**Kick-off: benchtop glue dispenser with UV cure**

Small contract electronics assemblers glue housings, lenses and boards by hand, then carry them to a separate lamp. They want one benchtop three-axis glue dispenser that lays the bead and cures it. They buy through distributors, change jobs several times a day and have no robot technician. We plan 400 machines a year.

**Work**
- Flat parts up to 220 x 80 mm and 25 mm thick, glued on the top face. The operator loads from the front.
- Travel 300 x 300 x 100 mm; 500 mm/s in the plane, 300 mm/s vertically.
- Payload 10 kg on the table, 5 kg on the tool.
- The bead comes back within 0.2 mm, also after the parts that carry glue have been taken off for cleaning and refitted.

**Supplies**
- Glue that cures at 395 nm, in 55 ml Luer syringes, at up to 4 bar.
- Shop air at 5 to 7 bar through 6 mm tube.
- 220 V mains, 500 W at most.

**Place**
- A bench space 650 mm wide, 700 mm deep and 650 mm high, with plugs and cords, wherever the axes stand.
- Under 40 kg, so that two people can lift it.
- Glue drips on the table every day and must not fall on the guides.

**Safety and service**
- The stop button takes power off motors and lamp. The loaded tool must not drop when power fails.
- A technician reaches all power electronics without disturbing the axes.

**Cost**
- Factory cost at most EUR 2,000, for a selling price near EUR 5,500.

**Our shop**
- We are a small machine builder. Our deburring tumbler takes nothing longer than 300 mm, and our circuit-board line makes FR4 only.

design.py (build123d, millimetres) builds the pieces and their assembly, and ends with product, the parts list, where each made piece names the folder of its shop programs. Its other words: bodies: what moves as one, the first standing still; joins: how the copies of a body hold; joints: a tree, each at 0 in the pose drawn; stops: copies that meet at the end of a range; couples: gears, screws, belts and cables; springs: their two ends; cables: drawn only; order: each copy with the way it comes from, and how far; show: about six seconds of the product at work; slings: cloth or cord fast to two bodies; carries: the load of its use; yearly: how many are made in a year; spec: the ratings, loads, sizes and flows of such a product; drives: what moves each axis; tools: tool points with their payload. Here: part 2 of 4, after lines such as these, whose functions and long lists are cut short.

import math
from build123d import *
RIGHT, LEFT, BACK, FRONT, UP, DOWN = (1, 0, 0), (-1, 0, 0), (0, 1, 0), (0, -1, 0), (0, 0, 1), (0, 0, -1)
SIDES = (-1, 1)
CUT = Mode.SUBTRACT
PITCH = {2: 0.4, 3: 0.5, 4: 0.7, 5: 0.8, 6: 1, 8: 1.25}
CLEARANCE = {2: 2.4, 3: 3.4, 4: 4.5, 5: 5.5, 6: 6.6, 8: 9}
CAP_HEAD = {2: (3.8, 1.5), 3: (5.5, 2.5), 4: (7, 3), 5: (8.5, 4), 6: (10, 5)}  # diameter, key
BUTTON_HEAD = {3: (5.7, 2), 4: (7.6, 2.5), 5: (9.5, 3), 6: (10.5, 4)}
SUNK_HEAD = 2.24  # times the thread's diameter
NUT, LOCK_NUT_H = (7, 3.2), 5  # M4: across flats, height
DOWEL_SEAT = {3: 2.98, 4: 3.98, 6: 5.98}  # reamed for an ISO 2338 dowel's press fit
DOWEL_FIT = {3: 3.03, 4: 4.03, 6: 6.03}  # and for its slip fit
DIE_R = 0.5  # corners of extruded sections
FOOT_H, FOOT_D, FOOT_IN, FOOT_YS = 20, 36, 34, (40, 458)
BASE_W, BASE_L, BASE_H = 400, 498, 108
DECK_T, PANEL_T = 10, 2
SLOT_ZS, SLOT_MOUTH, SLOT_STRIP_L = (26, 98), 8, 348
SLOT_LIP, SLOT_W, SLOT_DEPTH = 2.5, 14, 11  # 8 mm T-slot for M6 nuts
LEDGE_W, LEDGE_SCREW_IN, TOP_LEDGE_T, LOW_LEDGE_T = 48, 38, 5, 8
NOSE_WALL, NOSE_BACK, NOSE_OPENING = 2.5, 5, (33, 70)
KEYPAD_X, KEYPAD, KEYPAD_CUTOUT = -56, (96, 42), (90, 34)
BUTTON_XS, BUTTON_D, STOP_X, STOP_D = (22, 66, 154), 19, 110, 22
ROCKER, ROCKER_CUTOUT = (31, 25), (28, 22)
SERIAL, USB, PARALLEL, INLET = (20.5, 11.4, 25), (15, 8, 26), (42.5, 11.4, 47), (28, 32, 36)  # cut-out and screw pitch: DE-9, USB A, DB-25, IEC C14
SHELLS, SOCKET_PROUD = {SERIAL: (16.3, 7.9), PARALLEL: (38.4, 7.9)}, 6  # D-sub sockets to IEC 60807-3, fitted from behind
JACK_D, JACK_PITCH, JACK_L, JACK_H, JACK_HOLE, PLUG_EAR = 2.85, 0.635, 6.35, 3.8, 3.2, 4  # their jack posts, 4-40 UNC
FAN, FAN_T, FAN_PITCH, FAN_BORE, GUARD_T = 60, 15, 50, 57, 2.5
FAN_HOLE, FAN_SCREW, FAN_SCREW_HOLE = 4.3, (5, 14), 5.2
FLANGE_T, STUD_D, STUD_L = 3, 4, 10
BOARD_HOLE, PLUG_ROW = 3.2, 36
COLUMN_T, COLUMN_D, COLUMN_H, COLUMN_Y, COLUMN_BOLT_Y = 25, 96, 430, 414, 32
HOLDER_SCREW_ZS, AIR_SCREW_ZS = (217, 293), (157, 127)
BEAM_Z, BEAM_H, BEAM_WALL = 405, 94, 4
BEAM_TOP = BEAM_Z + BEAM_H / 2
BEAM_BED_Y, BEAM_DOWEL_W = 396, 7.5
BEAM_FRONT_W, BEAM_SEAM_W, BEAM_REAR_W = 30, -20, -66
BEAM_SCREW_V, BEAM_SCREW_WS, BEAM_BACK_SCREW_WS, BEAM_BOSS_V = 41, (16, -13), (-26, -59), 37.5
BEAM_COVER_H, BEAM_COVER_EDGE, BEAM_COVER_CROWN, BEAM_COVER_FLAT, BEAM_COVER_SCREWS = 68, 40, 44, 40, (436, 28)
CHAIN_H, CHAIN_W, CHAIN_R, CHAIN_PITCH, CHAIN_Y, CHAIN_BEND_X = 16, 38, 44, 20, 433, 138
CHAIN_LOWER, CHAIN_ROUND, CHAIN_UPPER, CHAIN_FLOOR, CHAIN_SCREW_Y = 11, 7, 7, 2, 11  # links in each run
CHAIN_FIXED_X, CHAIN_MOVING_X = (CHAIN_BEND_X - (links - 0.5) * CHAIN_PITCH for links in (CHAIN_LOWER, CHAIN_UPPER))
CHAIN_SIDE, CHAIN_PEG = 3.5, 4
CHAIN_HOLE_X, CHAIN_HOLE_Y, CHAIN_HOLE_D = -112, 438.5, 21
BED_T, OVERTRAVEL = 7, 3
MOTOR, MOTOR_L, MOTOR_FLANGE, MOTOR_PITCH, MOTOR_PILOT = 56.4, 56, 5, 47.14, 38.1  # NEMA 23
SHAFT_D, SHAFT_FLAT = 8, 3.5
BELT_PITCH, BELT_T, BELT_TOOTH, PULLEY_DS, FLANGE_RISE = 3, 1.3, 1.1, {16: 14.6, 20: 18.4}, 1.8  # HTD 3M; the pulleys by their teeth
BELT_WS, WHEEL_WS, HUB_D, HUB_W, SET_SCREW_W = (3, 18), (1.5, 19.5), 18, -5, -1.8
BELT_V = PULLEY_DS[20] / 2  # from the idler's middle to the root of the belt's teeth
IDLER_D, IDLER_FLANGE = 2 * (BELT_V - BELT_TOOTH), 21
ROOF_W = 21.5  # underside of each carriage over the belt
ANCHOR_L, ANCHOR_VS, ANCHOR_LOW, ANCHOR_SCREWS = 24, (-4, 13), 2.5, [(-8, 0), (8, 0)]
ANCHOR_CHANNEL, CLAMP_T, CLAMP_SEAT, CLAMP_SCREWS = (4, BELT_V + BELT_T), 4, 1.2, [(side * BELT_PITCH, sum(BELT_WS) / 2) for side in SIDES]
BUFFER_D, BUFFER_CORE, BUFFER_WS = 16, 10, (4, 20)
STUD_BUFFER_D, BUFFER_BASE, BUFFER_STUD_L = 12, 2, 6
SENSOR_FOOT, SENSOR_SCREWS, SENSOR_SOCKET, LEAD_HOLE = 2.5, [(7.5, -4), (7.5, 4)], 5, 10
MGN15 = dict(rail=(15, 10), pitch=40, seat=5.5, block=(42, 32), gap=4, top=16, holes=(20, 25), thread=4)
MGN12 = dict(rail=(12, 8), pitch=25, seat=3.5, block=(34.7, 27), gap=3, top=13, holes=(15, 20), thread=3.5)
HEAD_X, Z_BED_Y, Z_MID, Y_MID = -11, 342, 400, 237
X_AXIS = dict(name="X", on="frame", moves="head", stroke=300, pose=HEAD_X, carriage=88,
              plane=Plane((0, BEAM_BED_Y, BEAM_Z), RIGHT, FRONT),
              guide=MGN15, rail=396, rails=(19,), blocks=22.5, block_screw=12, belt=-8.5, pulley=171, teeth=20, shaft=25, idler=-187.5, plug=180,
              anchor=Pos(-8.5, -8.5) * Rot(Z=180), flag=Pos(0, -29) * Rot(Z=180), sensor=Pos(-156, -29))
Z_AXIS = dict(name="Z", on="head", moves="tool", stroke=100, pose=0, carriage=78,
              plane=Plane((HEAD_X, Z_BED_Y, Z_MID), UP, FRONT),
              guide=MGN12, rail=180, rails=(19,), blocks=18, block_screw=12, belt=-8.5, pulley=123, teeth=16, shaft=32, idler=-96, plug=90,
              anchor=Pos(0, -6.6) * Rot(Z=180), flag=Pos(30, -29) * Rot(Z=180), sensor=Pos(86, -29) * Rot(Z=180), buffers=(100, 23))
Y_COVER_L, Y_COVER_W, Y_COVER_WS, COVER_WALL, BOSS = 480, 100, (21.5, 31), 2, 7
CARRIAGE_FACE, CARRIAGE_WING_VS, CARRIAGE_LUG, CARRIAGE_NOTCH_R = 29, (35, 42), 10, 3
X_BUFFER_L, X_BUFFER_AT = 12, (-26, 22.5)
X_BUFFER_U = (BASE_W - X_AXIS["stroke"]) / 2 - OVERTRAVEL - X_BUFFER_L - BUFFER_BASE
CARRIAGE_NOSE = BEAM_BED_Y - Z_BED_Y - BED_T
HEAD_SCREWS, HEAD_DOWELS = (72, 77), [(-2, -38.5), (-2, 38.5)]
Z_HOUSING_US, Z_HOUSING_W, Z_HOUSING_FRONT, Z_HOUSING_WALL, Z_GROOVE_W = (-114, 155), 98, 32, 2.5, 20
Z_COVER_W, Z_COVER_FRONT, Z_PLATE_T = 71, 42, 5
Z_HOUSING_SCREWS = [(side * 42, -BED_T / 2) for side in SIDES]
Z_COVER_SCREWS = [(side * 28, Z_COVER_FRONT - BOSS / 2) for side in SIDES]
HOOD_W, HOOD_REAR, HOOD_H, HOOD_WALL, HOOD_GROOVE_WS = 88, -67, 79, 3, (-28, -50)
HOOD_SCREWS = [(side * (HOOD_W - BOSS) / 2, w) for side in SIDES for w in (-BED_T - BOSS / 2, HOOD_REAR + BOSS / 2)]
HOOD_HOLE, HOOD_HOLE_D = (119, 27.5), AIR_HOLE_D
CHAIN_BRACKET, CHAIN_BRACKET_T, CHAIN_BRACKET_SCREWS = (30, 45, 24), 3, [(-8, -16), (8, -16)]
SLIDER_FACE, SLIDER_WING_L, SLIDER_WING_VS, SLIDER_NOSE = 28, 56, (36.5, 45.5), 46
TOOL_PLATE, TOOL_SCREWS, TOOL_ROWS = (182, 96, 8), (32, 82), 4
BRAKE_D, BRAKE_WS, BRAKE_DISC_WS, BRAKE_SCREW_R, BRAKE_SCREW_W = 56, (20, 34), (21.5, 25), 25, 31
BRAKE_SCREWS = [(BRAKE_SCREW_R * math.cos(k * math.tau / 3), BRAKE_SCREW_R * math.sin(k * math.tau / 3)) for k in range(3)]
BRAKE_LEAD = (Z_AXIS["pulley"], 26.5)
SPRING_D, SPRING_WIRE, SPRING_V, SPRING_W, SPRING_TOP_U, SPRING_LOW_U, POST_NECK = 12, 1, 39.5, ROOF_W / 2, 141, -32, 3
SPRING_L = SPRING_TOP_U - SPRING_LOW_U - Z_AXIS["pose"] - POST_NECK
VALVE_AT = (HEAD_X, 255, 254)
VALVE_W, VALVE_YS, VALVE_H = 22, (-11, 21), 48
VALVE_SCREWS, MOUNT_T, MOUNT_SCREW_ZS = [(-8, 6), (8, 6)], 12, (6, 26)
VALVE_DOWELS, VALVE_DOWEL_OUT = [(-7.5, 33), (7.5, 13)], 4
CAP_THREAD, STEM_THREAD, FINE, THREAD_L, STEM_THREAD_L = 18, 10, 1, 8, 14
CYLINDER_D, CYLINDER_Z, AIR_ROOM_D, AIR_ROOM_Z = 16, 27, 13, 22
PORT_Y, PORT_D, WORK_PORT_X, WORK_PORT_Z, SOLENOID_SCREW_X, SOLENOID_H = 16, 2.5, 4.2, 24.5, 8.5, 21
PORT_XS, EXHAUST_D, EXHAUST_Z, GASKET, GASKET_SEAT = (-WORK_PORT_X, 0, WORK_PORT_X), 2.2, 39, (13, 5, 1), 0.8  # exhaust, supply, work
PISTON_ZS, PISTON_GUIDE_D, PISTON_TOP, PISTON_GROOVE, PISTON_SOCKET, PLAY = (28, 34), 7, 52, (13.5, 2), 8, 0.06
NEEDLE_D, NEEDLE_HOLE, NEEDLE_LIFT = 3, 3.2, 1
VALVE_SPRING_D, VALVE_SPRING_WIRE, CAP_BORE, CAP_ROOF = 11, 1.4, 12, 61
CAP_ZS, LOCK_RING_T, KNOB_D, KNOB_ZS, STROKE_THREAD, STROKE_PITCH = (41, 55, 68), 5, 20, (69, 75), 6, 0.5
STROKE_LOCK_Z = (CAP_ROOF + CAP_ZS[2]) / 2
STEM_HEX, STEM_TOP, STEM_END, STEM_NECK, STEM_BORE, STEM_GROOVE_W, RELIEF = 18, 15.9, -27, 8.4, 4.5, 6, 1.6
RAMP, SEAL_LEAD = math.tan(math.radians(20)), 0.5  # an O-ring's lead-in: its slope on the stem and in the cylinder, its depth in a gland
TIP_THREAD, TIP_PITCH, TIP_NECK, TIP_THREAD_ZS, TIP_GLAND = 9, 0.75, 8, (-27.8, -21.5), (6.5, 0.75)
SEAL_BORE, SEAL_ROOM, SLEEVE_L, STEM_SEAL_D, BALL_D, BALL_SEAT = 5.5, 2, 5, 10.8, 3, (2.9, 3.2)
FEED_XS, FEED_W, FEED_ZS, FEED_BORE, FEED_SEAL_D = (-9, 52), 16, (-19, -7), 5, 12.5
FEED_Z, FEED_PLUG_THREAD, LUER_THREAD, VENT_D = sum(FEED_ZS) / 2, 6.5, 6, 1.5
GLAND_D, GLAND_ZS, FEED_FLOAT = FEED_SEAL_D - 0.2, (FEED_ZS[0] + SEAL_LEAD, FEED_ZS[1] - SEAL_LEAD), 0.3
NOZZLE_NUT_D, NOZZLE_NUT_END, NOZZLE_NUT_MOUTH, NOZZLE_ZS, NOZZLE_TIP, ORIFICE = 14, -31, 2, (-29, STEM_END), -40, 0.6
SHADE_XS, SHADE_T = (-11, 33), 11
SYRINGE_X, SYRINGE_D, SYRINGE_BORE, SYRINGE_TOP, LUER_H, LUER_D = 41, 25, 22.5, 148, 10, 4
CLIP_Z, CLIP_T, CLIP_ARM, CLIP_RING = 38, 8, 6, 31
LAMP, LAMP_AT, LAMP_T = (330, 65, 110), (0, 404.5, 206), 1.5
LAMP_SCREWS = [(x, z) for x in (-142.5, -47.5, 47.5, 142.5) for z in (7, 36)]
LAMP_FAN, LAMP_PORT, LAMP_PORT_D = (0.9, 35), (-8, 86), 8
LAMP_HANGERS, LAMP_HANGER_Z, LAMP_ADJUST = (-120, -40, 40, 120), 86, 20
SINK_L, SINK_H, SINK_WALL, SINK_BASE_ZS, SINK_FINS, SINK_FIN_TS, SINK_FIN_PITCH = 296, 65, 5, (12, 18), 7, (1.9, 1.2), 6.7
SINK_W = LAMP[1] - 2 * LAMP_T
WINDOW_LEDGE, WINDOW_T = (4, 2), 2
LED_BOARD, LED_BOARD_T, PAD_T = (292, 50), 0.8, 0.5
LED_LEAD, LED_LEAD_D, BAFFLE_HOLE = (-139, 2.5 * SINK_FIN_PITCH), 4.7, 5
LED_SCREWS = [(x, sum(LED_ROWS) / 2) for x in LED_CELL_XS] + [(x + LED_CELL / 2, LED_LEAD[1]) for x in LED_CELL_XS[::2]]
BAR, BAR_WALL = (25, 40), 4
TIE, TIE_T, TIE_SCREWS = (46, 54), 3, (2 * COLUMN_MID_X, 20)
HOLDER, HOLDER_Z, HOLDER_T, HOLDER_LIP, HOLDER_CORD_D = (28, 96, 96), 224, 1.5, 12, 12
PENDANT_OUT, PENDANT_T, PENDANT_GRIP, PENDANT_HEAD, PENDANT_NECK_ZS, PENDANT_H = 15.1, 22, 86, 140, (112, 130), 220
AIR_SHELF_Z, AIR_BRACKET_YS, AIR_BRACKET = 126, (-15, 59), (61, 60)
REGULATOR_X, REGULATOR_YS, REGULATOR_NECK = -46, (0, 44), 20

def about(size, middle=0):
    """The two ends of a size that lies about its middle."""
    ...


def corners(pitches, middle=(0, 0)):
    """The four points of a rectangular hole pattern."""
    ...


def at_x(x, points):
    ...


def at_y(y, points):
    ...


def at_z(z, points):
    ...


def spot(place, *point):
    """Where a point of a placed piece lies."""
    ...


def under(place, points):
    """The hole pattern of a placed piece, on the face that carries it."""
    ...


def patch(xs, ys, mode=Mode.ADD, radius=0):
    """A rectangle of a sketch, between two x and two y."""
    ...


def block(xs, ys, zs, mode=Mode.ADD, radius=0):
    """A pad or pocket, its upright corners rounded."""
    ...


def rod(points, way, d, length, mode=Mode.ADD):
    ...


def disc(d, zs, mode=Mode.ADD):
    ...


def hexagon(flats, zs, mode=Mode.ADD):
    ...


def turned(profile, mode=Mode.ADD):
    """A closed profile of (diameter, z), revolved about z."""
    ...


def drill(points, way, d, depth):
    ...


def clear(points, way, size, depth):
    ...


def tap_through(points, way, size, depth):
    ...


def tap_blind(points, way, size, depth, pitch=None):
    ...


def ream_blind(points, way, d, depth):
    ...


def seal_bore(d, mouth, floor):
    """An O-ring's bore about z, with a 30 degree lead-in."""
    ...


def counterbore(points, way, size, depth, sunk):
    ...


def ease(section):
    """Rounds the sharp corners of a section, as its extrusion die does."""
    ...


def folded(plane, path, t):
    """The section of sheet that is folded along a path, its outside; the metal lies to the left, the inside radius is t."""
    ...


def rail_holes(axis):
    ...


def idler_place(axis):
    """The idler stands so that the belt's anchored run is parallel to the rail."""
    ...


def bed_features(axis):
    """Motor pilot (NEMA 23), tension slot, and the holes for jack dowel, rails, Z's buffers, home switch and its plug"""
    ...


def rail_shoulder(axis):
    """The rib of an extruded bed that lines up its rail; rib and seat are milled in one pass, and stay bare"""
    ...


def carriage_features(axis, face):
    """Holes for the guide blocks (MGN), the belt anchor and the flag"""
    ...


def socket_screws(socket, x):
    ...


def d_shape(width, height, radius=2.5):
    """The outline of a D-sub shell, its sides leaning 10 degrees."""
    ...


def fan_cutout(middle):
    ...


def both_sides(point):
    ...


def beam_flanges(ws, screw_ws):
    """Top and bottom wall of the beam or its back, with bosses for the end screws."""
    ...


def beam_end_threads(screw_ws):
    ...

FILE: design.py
def make_beam_back():
    """Closes the chamber of the X motor and the harness; the drag chain lies on it."""
    with BuildPart() as back:
        with BuildSketch(Plane.YZ) as section:
            patch(about(BEAM_H), (BEAM_REAR_W, BEAM_REAR_W + 2.5))
            beam_flanges((BEAM_REAR_W, BEAM_SEAM_W), BEAM_BACK_SCREW_WS)
            ease(section)
        extrude(amount=BASE_W / 2, both=True)
        beam_end_threads(BEAM_BACK_SCREW_WS)
        drill([(CHAIN_HOLE_X, BEAM_H / 2, BEAM_BED_Y - CHAIN_HOLE_Y)], FRONT, CHAIN_HOLE_D, BEAM_WALL)
        tap_through([(CHAIN_FIXED_X, BEAM_H / 2, BEAM_BED_Y - y) for y in about(2 * CHAIN_SCREW_Y, CHAIN_Y)], FRONT, 3, BEAM_H / 2 - BEAM_BOSS_V)
    return back.part


def make_beam_cover():
    """Crowned; its lips and two ribs bear on the columns."""
    with BuildPart() as cover:
        with BuildSketch(Plane.YZ) as section:
            half = [(BEAM_COVER_H / 2, 0), (BEAM_COVER_H / 2, BEAM_COVER_EDGE), (BEAM_COVER_FLAT / 2, BEAM_COVER_CROWN)]
            Polygon(*half, *[(-v, w) for v, w in reversed(half)], align=None)
            fillet(section.vertices().group_by(Axis.Y)[-1], 20)
            fillet(section.vertices().group_by(Axis.Y)[1], 4)
            offset(amount=-COVER_WALL, mode=CUT)
            for v in about(BEAM_COVER_SCREWS[1]):
                patch(about(6, v), (BEAM_FRONT_W, BEAM_COVER_CROWN - 1))
            patch(about(BEAM_H), (0, BEAM_FRONT_W), CUT)
            fillet(section.vertices().group_by(Axis.Y)[0], DIE_R)
        extrude(amount=BASE_W / 2 + COLUMN_T, both=True)
        clear(at_z(BEAM_FRONT_W, corners(BEAM_COVER_SCREWS)), UP, 3, BEAM_COVER_CROWN - BEAM_FRONT_W)
    return cover.part


def make_x_carriage():
    """Its wings pass above and below the beam's cover; a buffer sits in a notch at each end, and meets the column"""
    us, notch_vs = about(X_AXIS["carriage"]), about(STUD_BUFFER_D + 2 * CARRIAGE_NOTCH_R, X_BUFFER_AT[0])
    with BuildPart() as carriage:
        block(us, about(2 * CARRIAGE_WING_VS[1]), (ROOF_W, CARRIAGE_FACE))
        block(us, about(MGN15["block"][1] - 1, X_AXIS["rails"][0]), (MGN15["top"], ROOF_W))
        for side in SIDES:
            block(us, [side * v for v in CARRIAGE_WING_VS], (CARRIAGE_FACE, CARRIAGE_NOSE))
            seat = side * X_BUFFER_U
            block((seat, seat - side * CARRIAGE_LUG), about(CARRIAGE_LUG, X_BUFFER_AT[0]), (MGN15["top"], ROOF_W))
            block((seat, side * X_AXIS["carriage"]), notch_vs, (ROOF_W, CARRIAGE_FACE), CUT, radius=CARRIAGE_NOTCH_R)
            tap_blind([(seat, *X_BUFFER_AT)], (-side, 0, 0), 4, BUFFER_STUD_L + 1)
        carriage_features(X_AXIS, CARRIAGE_FACE)
        tap_blind(at_z(CARRIAGE_NOSE, corners(HEAD_SCREWS)), DOWN, 4, 11)
        ream_blind(at_z(CARRIAGE_NOSE, HEAD_DOWELS), DOWN, DOWEL_SEAT[3], 6)
    return carriage.part


# ---------------------------------------------------------------- head and Z axis

def on_z_bed(points):
    """Points of the X carriage, in the Z axis's u and v."""
    return [(BEAM_Z + v - Z_MID, -u) for u, v in points]


def make_z_housing():
    """A channel: its back is the bed of the Z axis."""
    with BuildPart() as housing:
        with BuildSketch(Plane.YZ.offset(Z_HOUSING_US[0])) as section:
            patch(about(Z_HOUSING_W), (-BED_T, Z_HOUSING_FRONT))
            fillet(section.vertices().group_by(Axis.Y)[0], 2)
            patch(about(Z_HOUSING_W - 2 * Z_HOUSING_WALL), (0, Z_HOUSING_FRONT), CUT)
            ease(section)
            with Locations(*both_sides((Z_HOUSING_W / 2 + 0.5, Z_GROOVE_W))):
                Circle(1.2, mode=CUT)
        extrude(amount=Z_HOUSING_US[1] - Z_HOUSING_US[0])
        rail_shoulder(Z_AXIS)
        bed_features(Z_AXIS)
        clear(at_z(0, on_z_bed(corners(HEAD_SCREWS))), DOWN, 4, BED_T)
        drill(at_z(0, on_z_bed(HEAD_DOWELS)), DOWN, 3.1, BED_T)
        tap_through([(SPRING_TOP_U, SPRING_V, 0)], DOWN, 4, BED_T)
        tap_through(at_z(0, under(Pos(Z_AXIS["pulley"], Z_AXIS["belt"]), BRAKE_SCREWS)), DOWN, 3, BED_T)
        drill([(*BRAKE_LEAD, 0)], DOWN, LEAD_HOLE, BED_T)
        for u, way in zip(Z_HOUSING_US, (RIGHT, LEFT)):
            tap_blind(at_x(u, Z_HOUSING_SCREWS), way, 3, 7)
    return housing.part


def make_z_cover():
    with BuildPart() as cover:
        with BuildSketch(Plane.YZ.offset(Z_HOUSING_US[0])) as section:
            patch(about(Z_COVER_W), (Z_COVER_FRONT - COVER_WALL, Z_COVER_FRONT))
            for side in SIDES:  # these edges take the end screws, and keep fingers out of the slots
                patch((side * (Z_COVER_W / 2 - 11), side * Z_COVER_W / 2), (Z_COVER_FRONT - BOSS, Z_COVER_FRONT))
            ease(section)
        extrude(amount=Z_HOUSING_US[1] - Z_HOUSING_US[0])
        for u, way in zip(Z_HOUSING_US, (RIGHT, LEFT)):
            tap_blind(at_x(u, Z_COVER_SCREWS), way, 3, 7)
    return cover.part


def make_z_end_plate():
    with BuildPart() as plate:
        with BuildSketch() as outline:
            half = [(Z_HOUSING_W / 2, -BED_T), (Z_HOUSING_W / 2, Z_HOUSING_FRONT + 2), (Z_COVER_W / 2 + 2, Z_COVER_FRONT)]
            Polygon(*half, *[(-v, w) for v, w in reversed(half)], align=None)
            fillet(outline.vertices(), 2)
        extrude(amount=Z_PLATE_T)
        clear(at_z(0, Z_HOUSING_SCREWS + Z_COVER_SCREWS), UP, 3, Z_PLATE_T)
    return plate.part


def make_z_top_plate():
    """Closes the Z housing and carries the motor hood."""
    with BuildPart() as plate:
        add(make_z_end_plate())
        block(about(HOOD_W), (HOOD_REAR, -BED_T), (0, Z_PLATE_T))
        fillet(plate.edges().filter_by(Axis.Z).group_by(Axis.Y)[0], 2)
        clear(at_z(0, HOOD_SCREWS), UP, 3, Z_PLATE_T)
    return plate.part


CHAIN_SHELF = Pos(CHAIN_MOVING_X, Z_BED_Y - HOOD_REAR, BEAM_TOP + 2 * CHAIN_R)


def make_motor_hood():
    top = Z_HOUSING_US[1]
    with BuildPart() as hood:
        with BuildSketch(Plane.YZ.offset(top)) as section:
            patch(about(HOOD_W), (HOOD_REAR, -BED_T))
            patch(about(HOOD_W - 2 * HOOD_WALL), (HOOD_REAR + HOOD_WALL, -BED_T), CUT)
            with Locations(*HOOD_SCREWS):
                Rectangle(BOSS, BOSS)
            fillet(section.vertices().group_by(Axis.Y)[0], 2)
            ease(section)
            with Locations(*[p for w in HOOD_GROOVE_WS for p in both_sides((HOOD_W / 2 + 0.5, w))]):
                Circle(1.2, mode=CUT)
        extrude(amount=-HOOD_H)
        for u, way in ((top - HOOD_H, RIGHT), (top, LEFT)):
            tap_blind(at_x(u, HOOD_SCREWS), way, 3, 8)
        drill([(*HOOD_HOLE, HOOD_REAR)], UP, HOOD_HOLE_D, HOOD_WALL)
        tap_through([Z_AXIS["plane"].to_local_coords(Vector(spot(CHAIN_SHELF, x, 0, z))) for x, z in CHAIN_BRACKET_SCREWS], UP, 3, HOOD_WALL)
    return hood.part


def make_hood_floor():
    with BuildPart() as floor:
        block(about(HOOD_W), (HOOD_REAR, -BED_T), (0, LAMP_T), radius=2)
        clear(at_z(0, HOOD_SCREWS), UP, 3, LAMP_T)
    return floor.part


def make_chain_bracket():
    """The shelf under the drag chain's moving end"""
    width, reach, drop = CHAIN_BRACKET
    with BuildPart() as bracket:
        extrude(folded(Plane.YZ, [(reach, 0), (0, 0), (0, -drop)], CHAIN_BRACKET_T), width / 2, both=True)
        clear(at_y(0, CHAIN_BRACKET_SCREWS), BACK, 3, CHAIN_BRACKET_T)
        tap_through([(0, y - CHAIN_SHELF.position.Y, 0) for y in about(2 * CHAIN_SCREW_Y, CHAIN_Y)], DOWN, 3, CHAIN_BRACKET_T)
    return bracket.part


def make_z_slider():
    """Its wings pass either side of the Z cover."""
    us = about(Z_AXIS["carriage"])
    with BuildPart() as slider:
        block(us, about(2 * SLIDER_WING_VS[1]), (ROOF_W, SLIDER_FACE))
        block(us, about(MGN12["block"][1] - 1, Z_AXIS["rails"][0]), (MGN12["top"], ROOF_W))
        for side in SIDES:
            block(about(SLIDER_WING_L), [side * v for v in SLIDER_WING_VS], (SLIDER_FACE, SLIDER_NOSE))
        carriage_features(Z_AXIS, SLIDER_FACE)
        tap_blind(at_z(SLIDER_NOSE, corners(TOOL_SCREWS)), DOWN, 5, 11)
        ream_blind([(0, v, SLIDER_NOSE) for v in about(TOOL_SCREWS[1])], DOWN, DOWEL_SEAT[3], 6)
        tap_through([(SPRING_LOW_U, SPRING_V, SLIDER_FACE)], DOWN, 4, SLIDER_FACE - ROOF_W)
    return slider.part


def on_tool_plate(points):
    """Points of the valve's x and z, in the tool plate's u and v."""
    return [(VALVE_AT[2] + z - Z_MID - Z_AXIS["pose"], -x) for x, z in points]


def make_tool_plate():
    """Four rows of holes, so that it can be hung on the slider's dowels at three heights."""
    length, width, t = TOOL_PLATE
    pitch, across = TOOL_SCREWS
    with BuildPart() as plate:
        block((SLIDER_WING_L / 2 - length, SLIDER_WING_L / 2), about(width), (0, t), radius=2)
        counterbore([((0.5 - row) * pitch, v, t) for row in range(TOOL_ROWS) for v in about(across)], DOWN, 5, t, 5)
        ream_blind([(-row * pitch, v, 0) for row in range(TOOL_ROWS - 1) for v in about(across)], UP, DOWEL_FIT[3], 5)
        tap_through(at_z(t, on_tool_plate([(0, z) for z in MOUNT_SCREW_ZS])), DOWN, 4, t)
        ream_blind(at_z(t, on_tool_plate(VALVE_DOWELS)), DOWN, DOWEL_FIT[3], VALVE_DOWEL_OUT + 0.5)
    return plate.part


def coil(d, wire, length):
    with BuildPart() as spring:
        disc(d, (0, length))
        disc(d - 2 * wire, (0, length), CUT)
    return spring.part


def make_balance_spring():
    """Takes the weight of the bare Z slide off the motor"""
    return coil(SPRING_D, SPRING_WIRE, SPRING_L)  # its hooks round the two posts aren't drawn


# ---------------------------------------------------------------- valve

MOUNT_YS = (VALVE_YS[1], VALVE_YS[1] + MOUNT_T)
CLIP_SCREW = (sum(MOUNT_YS) / 2, CLIP_Z)


def make_valve_mount():
    """Two dowels stand out of both its faces, so that the valve goes back to its taught place."""
    with BuildPart() as mount:
        block(about(VALVE_W), MOUNT_YS, (0, VALVE_H))
        counterbore([(0, MOUNT_YS[0], z) for z in MOUNT_SCREW_ZS], BACK, 4, MOUNT_T, 6)
        tap_through(at_y(MOUNT_YS[0], VALVE_SCREWS), BACK, 3, MOUNT_T)
        drill(at_y(MOUNT_YS[0], VALVE_DOWELS), BACK, DOWEL_SEAT[3], MOUNT_T)
        tap_blind([(VALVE_W / 2, *CLIP_SCREW)], LEFT, 3, 8)
    return mount.part


def make_valve_body():
    """Air rises from the M5 port to the solenoid on top, comes down again under the piston, and is let out on the left."""
    with BuildPart() as body:
        block(about(VALVE_W), VALVE_YS, (0, VALVE_H), radius=1.5)
        tap_blind([(0, 0, VALVE_H)], DOWN, CAP_THREAD, THREAD_L, FINE)
        disc(CYLINDER_D, (CYLINDER_Z, VALVE_H), CUT)
        mouth = VALVE_H - THREAD_L - 2 * FINE
        throat = mouth - (CAP_THREAD - FINE - CYLINDER_D) / 2 / RAMP
        turned([(0, mouth), (CAP_THREAD - FINE, mouth), (CYLINDER_D, throat), (0, throat)], CUT)  # 20 degree lead-in for the piston's seal (ISO 3601-2)
        disc(AIR_ROOM_D, (AIR_ROOM_Z, CYLINDER_Z), CUT)
        disc(NEEDLE_HOLE, (0, AIR_ROOM_Z), CUT)
        tap_blind([(0, 0, 0)], UP, STEM_THREAD, STEM_THREAD_L, FINE)
        seal_bore(STEM_SEAL_D, 0, SEAL_ROOM)
        tap_blind([(0, PORT_Y, 0)], UP, 5, 6)
        drill([(0, PORT_Y, 0)], UP, PORT_D, VALVE_H)
        drill([(WORK_PORT_X, PORT_Y, VALVE_H)], DOWN, PORT_D, VALVE_H - WORK_PORT_Z)
        drill([(WORK_PORT_X, VALVE_YS[1], WORK_PORT_Z)], FRONT, PORT_D, VALVE_YS[1])
        drill([(WORK_PORT_X, VALVE_YS[1], WORK_PORT_Z)], FRONT, *BALL_SEAT)  # a pressed ball shuts its mouth
        drill([(PORT_XS[0], PORT_Y, VALVE_H)], DOWN, PORT_D, VALVE_H - EXHAUST_Z + PORT_D)
        drill([(PORT_XS[0], PORT_Y, EXHAUST_Z)], LEFT, EXHAUST_D, VALVE_W / 2)
        ream_blind(at_y(VALVE_YS[1], VALVE_DOWELS), FRONT, DOWEL_FIT[3], VALVE_DOWEL_OUT + 0.5)
        tap_blind(at_z(VALVE_H, both_sides((SOLENOID_SCREW_X, PORT_Y))), DOWN, 2, 5)
        clear(at_y(VALVE_YS[0], VALVE_SCREWS), BACK, 3, VALVE_YS[1] - VALVE_YS[0])
    return body.part


def neck(d, zs):
    """A groove or thread relief round a turned piece."""
    turned([(d, zs[0]), (2 * d, zs[0]), (2 * d, zs[1]), (d, zs[1])], CUT)


def make_piston():
    """Its stalk guides the return spring and meets the stroke screw"""
    with BuildPart() as piston:
        disc(CYLINDER_D - PLAY, PISTON_ZS)
        disc(PISTON_GUIDE_D, (PISTON_ZS[1], PISTON_TOP))
        rims = piston.edges().filter_by(GeomType.CIRCLE).sort_by(Axis.Z)
        chamfer([rims[0], rims[-1]], 0.5)
        neck(PISTON_GROOVE[0], about(PISTON_GROOVE[1], sum(PISTON_ZS) / 2))
        drill([(0, 0, PISTON_ZS[0])], UP, DOWEL_SEAT[NEEDLE_D], PISTON_SOCKET)
        drill([(0, 0, PISTON_ZS[0])], UP, NEEDLE_D - 0.2, PISTON_SOCKET + 1)
    return piston.part


def make_valve_spring():
    """Shuts the needle when the air is off"""
    return coil(VALVE_SPRING_D, VALVE_SPRING_WIRE, CAP_ROOF - PISTON_ZS[1])


def make_valve_cap():
    """Screwed in or out, it sets the return spring's force."""
    end, shoulder, top = CAP_ZS
    with BuildPart() as cap:
        disc(CAP_THREAD, (end, shoulder))
        disc(VALVE_W, (shoulder, top))
        rims = cap.edges().filter_by(GeomType.CIRCLE).sort_by(Axis.Z)
        chamfer([rims[0], rims[-1]], 0.7)
        neck(CAP_THREAD - RELIEF, (shoulder - RELIEF, shoulder))
        disc(CAP_BORE, (end, CAP_ROOF), CUT)
        disc(STROKE_THREAD, (CAP_ROOF, top), CUT)
        drill([(0, 0, (shoulder + CAP_ROOF) / 2)], BACK, VENT_D, VALVE_W)  # vents the spring's room
        tap_through([(0, 0, STROKE_LOCK_Z)], LEFT, 3, VALVE_W)  # for the screw that locks the stroke
    return cap.part


def make_lock_ring():
    with BuildPart() as ring:
        disc(VALVE_W, (0, LOCK_RING_T))
        chamfer(ring.edges().filter_by(GeomType.CIRCLE), 0.5)
        disc(CAP_THREAD, (0, LOCK_RING_T), CUT)
    return ring.part


def make_stroke_screw():
    with BuildPart() as screw:
        disc(STROKE_THREAD, (PISTON_TOP + NEEDLE_LIFT, KNOB_ZS[0]))
        disc(KNOB_D, KNOB_ZS)
        rims = screw.edges().filter_by(GeomType.CIRCLE).sort_by(Axis.Z)
        chamfer([rims[0], rims[-1]], 0.5)
        neck(STROKE_THREAD - RELIEF * STROKE_PITCH, (KNOB_ZS[0] - RELIEF, KNOB_ZS[0]))
    return screw.part


def stem_outline():
    """The stem under its hexagon, from the end: the feed seals pass over the smaller thread and up a ramp to their land."""
    low, top = GLAND_ZS
    return [(TIP_NECK, STEM_END), (TIP_THREAD, STEM_END + (TIP_THREAD - TIP_NECK) / 2), (TIP_THREAD, low - (STEM_THREAD - TIP_THREAD) / 2 / RAMP),
            (STEM_THREAD, low), (STEM_THREAD, top), (GLAND_D, top), (GLAND_D, FEED_ZS[1])]


def stem_waist():
    """The glue's groove, with a ramp on either side."""
    (low, top), flank = about(STEM_GROOVE_W, FEED_Z), (STEM_THREAD - STEM_NECK) / 2 / RAMP
    return [(STEM_THREAD, low), (STEM_NECK, low + flank), (STEM_NECK, top - flank), (STEM_THREAD, top)]


def make_fluid_stem():
    """A banjo bolt: glue enters its groove from the feed bar and runs down beside the needle."""
    with BuildPart() as stem:
        disc(STEM_THREAD, (SEAL_ROOM, STEM_THREAD_L - 1))
        chamfer(stem.edges().sort_by(Axis.Z)[-1], (STEM_THREAD - STEM_NECK) / 2)
        disc(STEM_NECK, (0, STEM_TOP))  # the O-ring on this neck keeps the piston's air from leaving down the thread
        hexagon(STEM_HEX, (FEED_ZS[1], 0))
        turned([(0, STEM_END), *stem_outline(), (0, FEED_ZS[1])])
        turned(stem_waist(), CUT)
        neck(TIP_NECK, (TIP_THREAD_ZS[1], TIP_THREAD_ZS[1] + RELIEF))
        disc(TIP_GLAND[0], (STEM_END, STEM_END + TIP_GLAND[1]), CUT)  # its depth alone sets the nozzle seal's squeeze, 25%
        disc(STEM_BORE, (STEM_END, FEED_ZS[1]), CUT)
        disc(NEEDLE_HOLE, (STEM_END, STEM_TOP), CUT)
        disc(SEAL_BORE, (STEM_TOP - SLEEVE_L - 2 * SEAL_ROOM, STEM_TOP), CUT)
        drill([(0, 0, FEED_Z)], RIGHT, PORT_D, STEM_THREAD)
    return stem.part


def make_guide_sleeve():
    """Guides the needle between its two seals"""
    with BuildPart() as sleeve:
        disc(SEAL_BORE - PLAY, (0, SLEEVE_L))
        disc(NEEDLE_D + 0.1, (0, SLEEVE_L), CUT)
    return sleeve.part


def make_feed_bar():
    low, top = FEED_ZS
    with BuildPart() as bar:
        block(FEED_XS, about(FEED_W), FEED_ZS, radius=2)
        disc(STEM_THREAD + 0.1, FEED_ZS, CUT)
        seal_bore(FEED_SEAL_D, low, GLAND_ZS[0] + SEAL_ROOM)
        seal_bore(FEED_SEAL_D, top, GLAND_ZS[1] - SEAL_ROOM)
        drill([(FEED_XS[1], 0, FEED_Z)], LEFT, FEED_BORE, FEED_XS[1])
        tap_blind([(FEED_XS[1], 0, FEED_Z)], LEFT, 6, FEED_PLUG_THREAD)
        tap_through([(SYRINGE_X, 0, top)], DOWN, 5, LUER_THREAD)
        drill([(SYRINGE_X, 0, top)], DOWN, 5 - PITCH[5], top - FEED_Z)
    return bar.part


def make_nozzle_nut():
    """Clamps the nozzle hard on the stem's end; its nose shuts the lower feed seal's groove."""
    mouth, shoulder = GLAND_ZS[0], FEED_ZS[0] - FEED_FLOAT
    with BuildPart() as nut:
        disc(NOZZLE_NUT_D, (NOZZLE_NUT_END, shoulder))
        chamfer(nut.edges().filter_by(GeomType.CIRCLE).sort_by(Axis.Z)[0], 0.7)
        disc(GLAND_D, (shoulder, mouth))
        disc(STEM_THREAD + 0.1, (mouth - NOZZLE_NUT_MOUTH, mouth), CUT)
        disc(TIP_THREAD, (TIP_THREAD_ZS[0], mouth), CUT)
        disc(TIP_THREAD - TIP_PITCH, (NOZZLE_ZS[0], mouth), CUT)
        disc(NEEDLE_HOLE, (NOZZLE_NUT_END, mouth), CUT)
    return nut.part


def make_nozzle_shade():
    """Keeps the lamp's stray light off the nozzle, and the feed bar up against the stem's hexagon."""
    with BuildPart() as shade:
        block(SHADE_XS, about(VALVE_W), about(SHADE_T), radius=3)
        disc(NOZZLE_NUT_D + 0.25, about(SHADE_T), CUT)
        tap_through([(SHADE_XS[1], 0, 0)], LEFT, 3, SHADE_XS[1])
        clear([(SHADE_XS[1], 0, 0)], LEFT, 3, SHADE_XS[1] / 2)
    return shade.part


def make_syringe_clip():
    with BuildPart() as clip:
        with BuildSketch() as outline:
            patch((VALVE_W / 2, VALVE_W / 2 + CLIP_ARM), (-CLIP_ARM / 2, MOUNT_YS[1]))
            patch((VALVE_W / 2, SYRINGE_X), about(CLIP_ARM))
            with Locations((SYRINGE_X, 0)):
                Circle(CLIP_RING / 2)
            fillet([v for v in outline.vertices() if VALVE_W / 2 + 1 < v.X < SYRINGE_X and v.Y < CLIP_ARM], 3.5)
            with Locations((SYRINGE_X, 0)):
                Circle(SYRINGE_D / 2 + 0.15, mode=CUT)
        extrude(amount=CLIP_T / 2, both=True)
        clear([(VALVE_W / 2, CLIP_SCREW[0], 0)], RIGHT, 3, CLIP_ARM)
    return clip.part


# ---------------------------------------------------------------- lamp, pendant holder, air bracket

def make_lamp_front():
    (left, right), (front, rear) = about(LAMP[0]), about(LAMP[1])
    with BuildPart() as cover:
        extrude(folded(Plane.XY, [(left, rear), (left, front), (right, front), (right, rear)], LAMP_T), LAMP[2], UP)
        with BuildSketch(Plane.YZ):
            fan_cutout(LAMP_FAN)
            with Locations(LAMP_PORT):
                Circle(LAMP_PORT_D / 2)
        extrude(amount=right, both=True, mode=CUT)
        clear(at_y(front, LAMP_SCREWS), BACK, 3, LAMP_T)
    return cover.part


def make_lamp_back():
    """Back and lid."""
    front, rear = about(LAMP[1])
    with BuildPart() as cover:
        extrude(folded(Plane.YZ, [(rear, 0), (rear, LAMP[2]), (front + LAMP_T + 0.6, LAMP[2])], LAMP_T), LAMP[0] / 2 - LAMP_T - 0.6, both=True)
        clear(at_y(rear, LAMP_SCREWS), FRONT, 3, LAMP_T)
        clear([(x, rear, LAMP_HANGER_Z) for x in LAMP_HANGERS], FRONT, 4, LAMP_T)
    return cover.part


def make_lamp_baffle():
    """Lies on the fins, so that the fans' air must go between them"""
    front, rear = about(SINK_W)
    with BuildPart() as baffle:
        extrude(folded(Plane.YZ, [(front + 0.6, SINK_H), (rear, SINK_H), (rear, LAMP_HANGER_Z + 8)], LAMP_T), SINK_L / 2, both=True)
        clear([(x, rear, LAMP_HANGER_Z) for x in LAMP_HANGERS], FRONT, 4, LAMP_T)
        drill([(*LED_LEAD, SINK_H)], UP, BAFFLE_HOLE, LAMP_T)
    return baffle.part


def make_heat_sink():
    """The lamp's backbone: fins above, LED board below, window on the two ledges"""
    room = SINK_W - 2 * SINK_WALL
    with BuildPart() as sink:
        with BuildSketch(Plane.YZ) as section:
            patch(about(SINK_W), (0, SINK_H))
            patch(about(room), (SINK_BASE_ZS[1], SINK_H), CUT)
            patch(about(room), (WINDOW_LEDGE[1], SINK_BASE_ZS[0]), CUT)
            patch(about(room - 2 * WINDOW_LEDGE[0]), (0, WINDOW_LEDGE[1]), CUT)
            with GridLocations(SINK_FIN_PITCH, 0, SINK_FINS, 1):
                half = [(SINK_FIN_TS[0] / 2, SINK_BASE_ZS[1]), (SINK_FIN_TS[1] / 2, SINK_H)]
                Polygon(*half, *[(-y, z) for y, z in reversed(half)], align=None)
            ease(section)
        extrude(amount=SINK_L / 2, both=True)
        for side in SIDES:
            tap_through(at_y(side * SINK_W / 2, LAMP_SCREWS), (0, -side, 0), 3, SINK_WALL)
        tap_through(at_z(SINK_BASE_ZS[0], LED_SCREWS), UP, 3, SINK_BASE_ZS[1] - SINK_BASE_ZS[0])
        drill([(*LED_LEAD, SINK_BASE_ZS[0])], UP, LED_LEAD_D, SINK_BASE_ZS[1] - SINK_BASE_ZS[0] + DIE_R)
    return sink.part

def make_led_board():
    with BuildPart() as board:
        block(about(LED_BOARD[0]), about(LED_BOARD[1]), (0, LED_BOARD_T))
        drill(at_z(0, LED_SCREWS), UP, BOARD_HOLE, LED_BOARD_T)
    return board.part


def make_thermal_pad():
    """Between LED board and heat sink"""
    with BuildPart() as pad:
        block(about(LED_BOARD[0]), about(LED_BOARD[1]), (0, PAD_T))
        clear(at_z(0, LED_SCREWS), UP, 3, PAD_T)
        drill([(*LED_LEAD, 0)], UP, LED_LEAD_D, PAD_T)
    return pad.part


def make_lamp_bar():
    with BuildPart() as bar:
        with BuildSketch(Plane.YZ):
            Rectangle(*BAR)
            offset(amount=-BAR_WALL, mode=CUT)
        extrude(amount=BASE_W / 2 - 0.5, both=True)
        tap_through([(x, -BAR[0] / 2, 0) for x in LAMP_HANGERS], BACK, 4, BAR_WALL)
        tap_through(at_y(BAR[0] / 2, corners((BASE_W - TIE_SCREWS[0], TIE_SCREWS[1]))), FRONT, 4, BAR_WALL)
    return bar.part


def make_lamp_tie():
    """Joins the lamp bar to the back of a column; its slot sets the lamp's height from outside"""
    with BuildPart() as tie:
        block(about(TIE[0]), about(TIE[1]), (0, TIE_T), radius=3)
        clear(at_z(0, corners(TIE_SCREWS)[:2]), UP, 4, TIE_T)
        with BuildSketch():
            with Locations((TIE_SCREWS[0] / 2, 0)):
                SlotCenterToCenter(TIE_SCREWS[1] + LAMP_ADJUST, CLEARANCE[4], rotation=90)
        extrude(amount=TIE_T, mode=CUT)
    return tie.part


def make_pendant_holder():
    """A pocket folded from one blank: two sides with lips, and a floor with a hole for the cord."""
    depth, width, height = HOLDER
    (near, far), gap = about(width), 3 * HOLDER_T
    with BuildPart() as holder:
        walls = [(-depth, near + HOLDER_LIP), (-depth, near), (0, near), (0, far), (-depth, far), (-depth, far - HOLDER_LIP)]
        extrude(folded(Plane.XY.offset(gap), walls, HOLDER_T), height - gap, UP)
        extrude(folded(Plane.XZ, [(-depth, 0), (0, 0), (0, gap)], HOLDER_T), far - HOLDER_LIP - 2, both=True)
        drill([(-PENDANT_OUT, 0, 0)], UP, HOLDER_CORD_D, HOLDER_T)
        block((-depth, -PENDANT_OUT), about(HOLDER_CORD_D), (0, HOLDER_T), CUT)
        clear([(0, 0, FOOT_H + z - HOLDER_Z) for z in HOLDER_SCREW_ZS], LEFT, 4, HOLDER_T)
    return holder.part


def make_air_bracket():
    """The shelf from which the two regulators hang"""
    reach, height = AIR_BRACKET
    with BuildPart() as bracket:
        extrude(folded(Plane.XZ.offset(-AIR_BRACKET_YS[0]), [(-reach, 0), (0, 0), (0, height)], PANEL_T), AIR_BRACKET_YS[1] - AIR_BRACKET_YS[0], BACK)
        drill([(REGULATOR_X, y, 0) for y in REGULATOR_YS], UP, REGULATOR_NECK + 0.5, PANEL_T)
        clear([(0, 0, FOOT_H + z - AIR_SHELF_Z) for z in AIR_SCREW_ZS], LEFT, 4, PANEL_T)
    return bracket.part


# ---------------------------------------------------------------- bought parts, to their catalogue sizes

def shank(size, length):
    tip = min(0.12 * size, 0.6)
    return [(0, -length), (size - 2 * tip, -length), (size, tip - length)]


def make_cap_screw(size, length):
    head, key = CAP_HEAD[size]
    with BuildPart() as screw:
        turned([*shank(size, length), (size, 0), (head, 0), (head, 0.9 * size), (0.9 * head, size), (0, size)])
        hexagon(key, (0.45 * size, size), CUT)
    return screw.part


def make_button_screw(size, length):
    (head, key), height = BUTTON_HEAD[size], 0.55 * size
    with BuildPart() as screw:
        turned([*shank(size, length), (size, 0), (head, 0), (head, 0.15 * height), (0.9 * head, 0.4 * height), (0.7 * head, 0.75 * height), (0.45 * head, height), (0, height)])
        hexagon(key, (0.4 * height, height), CUT)
    return screw.part


def make_sunk_screw(size, length):
    with BuildPart() as screw:
        turned([*shank(size, length), (size, (1 - SUNK_HEAD) * size / 2), (SUNK_HEAD * size, 0), (0, 0)])
        hexagon(BUTTON_HEAD[size][1], (-0.44 * size, 0), CUT)
    return screw.part


def make_set_screw(size, length):
    with BuildPart() as screw:
        turned([*shank(size, length), (size, 0), (0, 0)])
        hexagon(size / 2, (-size / 2, 0), CUT)
    return screw.part


def make_nut(size, flats, height):
    with BuildPart() as nut:
        hexagon(flats, (0, height))
        disc(size, (0, height), CUT)
    return nut.part


def make_lock_nut():
    with BuildPart() as nut:
        hexagon(NUT[0], (0, NUT[1]))
        disc(NUT[0] - 0.4, (0, LOCK_NUT_H))
        disc(4, (0, LOCK_NUT_H), CUT)
    return nut.part


def make_fan_screw():
    with BuildPart() as screw:
        turned([*shank(*FAN_SCREW), (FAN_SCREW[0], 0), (7.5, 0), (7.5, 1), (6, 2), (0, 2)])
        block(about(4), about(1), (0.4, 2), CUT)
        block(about(1), about(4), (0.4, 2), CUT)
    return screw.part


def make_post(size, stud, flats, height):
    """A hexagon post with a stud below and a tapped hole above."""
    with BuildPart() as post:
        turned([*shank(size, stud), (size, 0), (0, 0)])
        hexagon(flats, (0, height))
        disc(size, (max(height - 7, 0.4), height), CUT)
    return post.part


def make_ring(bore, d, t):
    """A washer, or a ring of a bearing."""
    with BuildPart() as ring:
        disc(d, (0, t))
        disc(bore, (0, t), CUT)
    return ring.part


def make_stud():
    with BuildPart() as stud:
        disc(STUD_D, (0, STUD_L))
        chamfer(stud.edges().sort_by(Axis.Z)[-1], 0.45)
    return stud.part


def make_dowel(d, length):
    with BuildPart() as dowel:
        disc(d, (0, length))
        chamfer(dowel.edges().filter_by(GeomType.CIRCLE), d / 10)
    return dowel.part


def make_o_ring(bore, cord):
    with BuildPart() as ring:
        Torus((bore + cord) / 2, cord / 2)
    return ring.part


def make_ball(d):
    with BuildPart() as ball:
        Sphere(d / 2)
    return ball.part


def make_motor():
    with BuildPart() as motor:
        block(about(MOTOR), about(MOTOR), (-MOTOR_L, 0), radius=4)
        for x, y in corners((MOTOR, MOTOR)):
            block(about(19, x), about(19, y), (-MOTOR_L, -MOTOR_FLANGE), CUT, radius=4)
        drill(at_z(0, corners((MOTOR_PITCH, MOTOR_PITCH))), DOWN, 5, MOTOR_FLANGE)
        disc(MOTOR_PILOT, (0, 1.6))
        block((MOTOR / 2, MOTOR / 2 + 7), about(16), (2 - MOTOR_L, 12 - MOTOR_L))  # keyed JST XH socket
        disc(SHAFT_D + 0.1, (-52, 1.6), CUT)
        disc(35.4, (-44.2, -11.8), CUT)
    return motor.part


def make_motor_shaft(axis):
    with BuildPart() as shaft:
        disc(SHAFT_D, (-51, axis["shaft"]))
        disc(35, (-44, -12))  # rotor
        chamfer(shaft.edges().sort_by(Axis.Z)[-1], 0.5)
        block((SHAFT_FLAT, SHAFT_D), about(SHAFT_D), (2, axis["shaft"]), CUT)
    return shaft.part


def make_brake():
    """Springs clamp its disc whenever the coil has no current; its keyed socket faces the bed."""
    (low, high), (disc_low, disc_high) = BRAKE_WS, BRAKE_DISC_WS
    with BuildPart() as brake:
        disc(BRAKE_D, BRAKE_WS)
        block(about(8), (0, BRAKE_LEAD[1] - Z_AXIS["belt"] + 3), (disc_high, high - 1))
        disc(42, (disc_low - 0.05, disc_high + 0.05), CUT)
        disc(18, BRAKE_WS, CUT)
        counterbore(at_z(high, BRAKE_SCREWS), DOWN, 3, high - low, high - BRAKE_SCREW_W)
    return brake.part


def make_brake_disc():
    """Slides on the flat of the motor's shaft."""
    with BuildPart() as rotor:
        disc(41, BRAKE_DISC_WS)
        disc(SHAFT_D + 0.04, BRAKE_DISC_WS, CUT)
        block((SHAFT_FLAT + 0.02, SHAFT_D), about(SHAFT_D), BRAKE_DISC_WS)
    return rotor.part


def make_pulley(axis):
    (low, high), d = WHEEL_WS, PULLEY_DS[axis["teeth"]]
    with BuildPart() as pulley:
        with BuildSketch(Plane.XY.offset(low)):
            Circle(d / 2)
            with PolarLocations(d / 2 - 0.3, axis["teeth"]):
                Circle(0.95, mode=CUT)
        extrude(amount=high - low)
        disc(d + 2 * FLANGE_RISE, (low, low + 1))
        disc(d + 2 * FLANGE_RISE, (high - 1, high))
        disc(HUB_D, (HUB_W, low))
        disc(SHAFT_D, (HUB_W, high), CUT)
        tap_through([(0, 0, SET_SCREW_W)], RIGHT, 4, HUB_D)
    return pulley.part


def make_belt(axis):
    """The belt's corded back; its teeth are drawn only round the idler, as a band"""
    (idler_u, idler_v, _), root = spot(idler_place(axis), 0, 0), PULLEY_DS[axis["teeth"]] / 2
    with BuildPart() as belt:
        with BuildSketch(Plane.XY.offset(BELT_WS[0])):
            for grow, mode in ((BELT_T, Mode.ADD), (0, CUT)):
                wheels = [(idler_u, idler_v, BELT_V + grow), (axis["pulley"], axis["belt"], root + grow)]
                Polygon(*[(u, v - r) for u, v, r in wheels], *[(u, v + r) for u, v, r in reversed(wheels)], align=None, mode=mode)
                for u, v, r in wheels:
                    with Locations((u, v)):
                        Circle(r, mode=mode)
        extrude(amount=BELT_WS[1] - BELT_WS[0])
        with BuildSketch(Plane((idler_u, idler_v, BELT_WS[0]))):
            Circle(BELT_V)
            Circle(IDLER_D / 2, mode=CUT)
            patch((0, BELT_V), about(2 * BELT_V), CUT)
        extrude(amount=BELT_WS[1] - BELT_WS[0])
    return belt.part


def make_belt_clamp():
    with BuildPart() as plate:
        block(about(ANCHOR_L), (BELT_V - CLAMP_T, BELT_V), BELT_WS)
        drill([((k + 0.5) * BELT_PITCH - ANCHOR_L / 2, BELT_V - 0.3, 0) for k in range(ANCHOR_L // BELT_PITCH)], UP, 1.9, BELT_WS[1])
        drill(at_y(BELT_V - CLAMP_T, CLAMP_SCREWS), BACK, 3.1, CLAMP_SEAT)  # the set screws' points drive it
    return plate.part


def make_guide_rail(axis):
    width, height = axis["guide"]["rail"]
    with BuildPart() as rail:
        block(about(axis["rail"]), about(width), (0, height))
        for side in SIDES:
            block(about(axis["rail"]), about(2, side * width / 2), (height - 4, height - 2), CUT)  # ball races
        counterbore([(u, 0, height) for u in rail_holes(axis)], DOWN, 3, height, height - axis["guide"]["seat"])
    return rail.part


def make_guide_block(guide):
    (length, across), (width, height) = guide["block"], guide["rail"]
    with BuildPart() as runner:
        block(about(length), about(across), (guide["gap"], guide["top"]), radius=1)
        block(about(length), about(width + 0.1), (0, height + 0.05), CUT)
        for side in SIDES:
            block(about(length), about(1.9, side * width / 2), (height - 3.95, height - 2.05))  # rows of balls
        drill(at_z(guide["top"], corners(guide["holes"])), DOWN, 3, guide["thread"])
    return runner.part


def make_buffer():
    """A steel stop pin in a urethane jacket."""
    with BuildPart() as buffer:
        disc(BUFFER_CORE, (0, BUFFER_WS[1]))
        disc(BUFFER_D, BUFFER_WS)
        disc(6, (-6.5, 0))
        hexagon(5, (BUFFER_WS[1] - 4, BUFFER_WS[1]), CUT)
    return buffer.part


def make_stud_buffer(length):
    """A urethane cylinder, bonded to a steel base with an M4 stud; it is struck end-on, and goes in with medium threadlocker"""
    with BuildPart() as buffer:
        disc(STUD_BUFFER_D, (0, BUFFER_BASE + length))
        disc(4, (-BUFFER_STUD_L, 0))
    return buffer.part


def make_home_switch():
    """Its keyed socket reaches into the bed, and is plugged from behind."""
    with BuildPart() as switch:
        block(about(6), about(13.4), (0, 12))
        block(about(6), about(6), (4.5, 12), CUT)
        block((3, 10.5), about(13.4), (0, SENSOR_FOOT))
        block(about(4), about(7), (-SENSOR_SOCKET, 0))
        drill(at_z(0, SENSOR_SCREWS), UP, 3.2, SENSOR_FOOT)
    return switch.part


def make_spring_post():
    """The spring's hook lies on the neck."""
    low, top = about(SPRING_D + 0.4, SPRING_W)
    with BuildPart() as post:
        disc(4, (-6, 0))
        hexagon(6, (0, low))
        disc(POST_NECK, (0, top))
        disc(5, (top, top + 1))
    return post.part


def make_foot():
    with BuildPart() as foot:
        turned([(0, -FOOT_H), (FOOT_D - 6, -FOOT_H), (FOOT_D, PANEL_T), (0, PANEL_T)])
        disc(8, (0, PANEL_T + LOW_LEDGE_T))
    return foot.part


def make_slot_nut():
    with BuildPart() as nut:
        block(about(18), about(SLOT_W - 1.4), (-SLOT_LIP - 6, -SLOT_LIP))
        block(about(18), about(SLOT_MOUTH - 0.3), (-SLOT_LIP, -1))
        disc(6, (-SLOT_DEPTH, 0), CUT)
    return nut.part


def make_slot_strip():
    with BuildPart() as strip:
        block(about(SLOT_STRIP_L), about(SLOT_MOUTH), (-SLOT_LIP, -1))
        block(about(SLOT_STRIP_L), about(SLOT_MOUTH + 1), (-SLOT_LIP - 2, -SLOT_LIP))
        block(about(SLOT_STRIP_L), about(SLOT_MOUTH - 1.6), (-SLOT_LIP - 2, -1.8), CUT)
    return strip.part


def make_drag_chain():
    """Links on pins, from the fixed end round the bend to the moving end; the origin is the middle of the bend."""
    pins = [(-k * CHAIN_PITCH, -CHAIN_R) for k in range(CHAIN_LOWER, 0, -1)]
    pins += [(CHAIN_R * math.sin(math.pi * k / CHAIN_ROUND), -CHAIN_R * math.cos(math.pi * k / CHAIN_ROUND)) for k in range(CHAIN_ROUND)]
    pins += [(-k * CHAIN_PITCH, CHAIN_R) for k in range(CHAIN_UPPER + 1)]
    links = [Location(((a[0] + b[0]) / 2, (a[1] + b[1]) / 2), math.degrees(math.atan2(b[1] - a[1], b[0] - a[0]))) for a, b in zip(pins, pins[1:])]
    with BuildPart() as chain:
        for side in SIDES:
            with BuildSketch(Plane.XZ.offset(side * CHAIN_W / 2)):  # side plates
                with Locations(*links):
                    RectangleRounded(CHAIN_PITCH - 1, CHAIN_H, 4)
            extrude(amount=-side * CHAIN_SIDE)
            with BuildSketch(Plane.XZ.offset(side * (CHAIN_W / 2 - 1))):  # knuckles
                with Locations(*pins[1:-1]):
                    Circle(CHAIN_H / 2 - 0.5)
            extrude(amount=-side * (CHAIN_SIDE - 1))
        with BuildSketch(Plane.XZ):  # cross bars
            with Locations(*links[1:-1]), GridLocations(0, CHAIN_H - CHAIN_FLOOR, 1, 2):
                Rectangle(CHAIN_PITCH / 2, CHAIN_FLOOR)
        extrude(amount=CHAIN_W / 2 - 1, both=True)
        drill([(link.position.X, -CHAIN_W / 2, link.position.Y) for link in (links[0], links[-1])], BACK, CHAIN_PEG, CHAIN_W)
    return chain.part


def make_chain_end():
    """The foot of an end link, which hangs on its two pegs."""
    inside = CHAIN_W - 2 * CHAIN_SIDE
    with BuildPart() as end:
        block(about(CHAIN_PITCH / 2), about(inside), (0, CHAIN_H - CHAIN_PEG))
        rod([(0, -CHAIN_W / 2, CHAIN_H / 2)], BACK, CHAIN_PEG, CHAIN_W)
        block(about(CHAIN_PITCH), about(inside - 2), (CHAIN_FLOOR, CHAIN_H), CUT)
        clear([(0, side * CHAIN_SCREW_Y, 0) for side in SIDES], UP, 3, CHAIN_FLOOR)
    return end.part


def snap_body(cutout, depth):
    """The body of a panel part, with a sprung barb at each end that catches behind the nose's wall."""
    half = cutout[0] / 2 - 0.1
    block(about(2 * half), about(cutout[1] - 0.2), (-depth, 0), radius=2)
    for side in SIDES:
        with BuildSketch(Plane.XZ) as barb:
            Polygon((side * half, -NOSE_WALL), (side * (half + 0.6), -NOSE_WALL), (side * half, -NOSE_WALL - 4), align=None)
        extrude(barb.sketch, 4, both=True)
        block((side * (half - 2.2), side * (half - 1)), about(cutout[1]), (2 - depth, 0), CUT)


def make_keypad():
    with BuildPart() as keypad:
        snap_body(KEYPAD_CUTOUT, 14)
        block(about(KEYPAD[0]), about(KEYPAD[1]), (0, 1.5), radius=2)
        block((-42, -16), (1, 16), (0.5, 1.5), CUT)  # display
        for x, y in [(-38, -11), (-28, -11), (-18, -11), (39, 8), (39, -10)]:
            block(about(8, x), about(8, y), (1.5, 2.1), radius=1.5)
        for x, y in [(11 + 13 * i, 10.5 * j) for i in (-1, 0, 1) for j in (-1, 0, 1)]:  # jog keys
            block(about(10, x), about(8, y), (1.5, 2.1), radius=1.5)
    return keypad.part


def make_keypad_display():
    with BuildPart() as display:
        block((-42, -16), (1, 16), (0.5, 1.3))
    return display.part


def make_push_button():
    with BuildPart() as button:
        turned([(0, -30), (14, -30), (14, -18), (BUTTON_D, -18), (BUTTON_D, 0), (22, 0), (22, 0.8), (19, 2), (15, 2), (15, 0.5), (13.5, 0.5), (13.5, 2), (0, 2)])
    return button.part


def make_stop_switch():
    with BuildPart() as switch:
        turned([(0, -38), (20, -38), (20, -14), (STOP_D, -14), (STOP_D, 0), (29, 0), (29, 9), (24, 12), (0, 12)])
        disc(14.1, (-4, 12), CUT)
    return switch.part


def make_stop_knob():
    with BuildPart() as knob:
        disc(32, (16, 29))
        fillet(knob.edges().sort_by(Axis.Z)[-1], 4)
        disc(14, (0, 16))
    return knob.part


def make_mains_switch():
    with BuildPart() as switch:
        snap_body(ROCKER_CUTOUT, 22)
        block(about(ROCKER[0]), about(ROCKER[1]), (0, 2), radius=1.5)
        block(about(21), about(17), (-6, 2), CUT)
    return switch.part


def make_mains_rocker():
    with BuildPart() as rocker:
        with BuildSketch(Plane.XZ):
            Polygon((-9.5, 0), (0, -5), (9.5, 0), (9, 6), (0, 3.5), (-9.5, 3), align=None)
        extrude(amount=8.45, both=True)
    return rocker.part


def make_socket(socket, proud, depth):
    """A panel socket with two tapped ears, fitted from behind; z = 0 is the back of the panel."""
    width, height, pitch = socket
    with BuildPart() as body:
        block(about(width - 0.4), about(height - 0.4), (-depth, proud), radius=2)
        block(about(pitch + 7), about(height + 2), (-4, 0), radius=2)
        block(about(width - 3), about(height - 3), (proud - 5, proud), CUT, radius=1)
        tap_through(at_z(0, socket_screws(socket, 0)), DOWN, 3, 4)
    return body.part


def make_d_sub(socket, pins):
    """Fitted from behind; z = 0 is the back of the panel."""
    with BuildPart() as body:
        extrude(d_shape(*SHELLS[socket]), SOCKET_PROUD)
        extrude(d_shape(*socket[:2]), -10)
        block(about(socket[2] + 6), about(12.5), (-4, 0), radius=1)
        drill([((k - (pins - 1) / 2) * 1.38, 1.42 * (-1) ** k, SOCKET_PROUD) for k in range(pins)], DOWN, 1.1, 5)
        tap_through(at_z(0, socket_screws(socket, 0)), DOWN, JACK_D, 4)
    return body.part


def make_pendant_plug():
    """Its shell goes over the socket's; z = 0 is the socket's face."""
    width, height = SHELLS[SERIAL]
    with BuildPart() as plug:
        extrude(d_shape(width + 1.5, height + 1.5, 3.2), 0.1 - SOCKET_PROUD)
        extrude(d_shape(width + 0.4, height + 0.4, 2.7), -SOCKET_PROUD, mode=CUT)
        block(about(31), about(15), (0, PLUG_EAR), radius=3)
        block(about(19), about(15), (0, 26), radius=3)
        drill(at_z(0, socket_screws(SERIAL, 0)), UP, JACK_HOLE, PLUG_EAR)
    return plug.part


def make_lock_screw():
    with BuildPart() as screw:
        turned([*shank(JACK_D, PLUG_EAR + 3), (JACK_D, 0), (5, 0), (5, 20), (0, 20)])
        block(about(0.8), about(5), (19, 20), CUT)
    return screw.part


def make_fan():
    with BuildPart() as fan:
        with BuildSketch():
            RectangleRounded(FAN, FAN, 4)
            Circle(FAN_BORE / 2, mode=CUT)
            Circle(13)
            with PolarLocations(20, 7):
                Rectangle(20, 2, rotation=25)
        extrude(amount=-FAN_T)
        drill(at_z(0, corners((FAN_PITCH, FAN_PITCH))), DOWN, FAN_HOLE, FAN_T)
    return fan.part


def make_fan_guard():
    with BuildPart() as guard:
        with BuildSketch():
            RectangleRounded(FAN - 1, FAN - 1, 4)
            for radius in (27, 22, 17, 12):
                Circle(radius, mode=CUT)
                Circle(radius - 3.5)
            for angle in (45, -45):
                Rectangle(FAN, 2, rotation=angle)
        extrude(amount=GUARD_T)
        drill(at_z(0, corners((FAN_PITCH, FAN_PITCH))), UP, FAN_SCREW_HOLE, GUARD_T)
    return guard.part
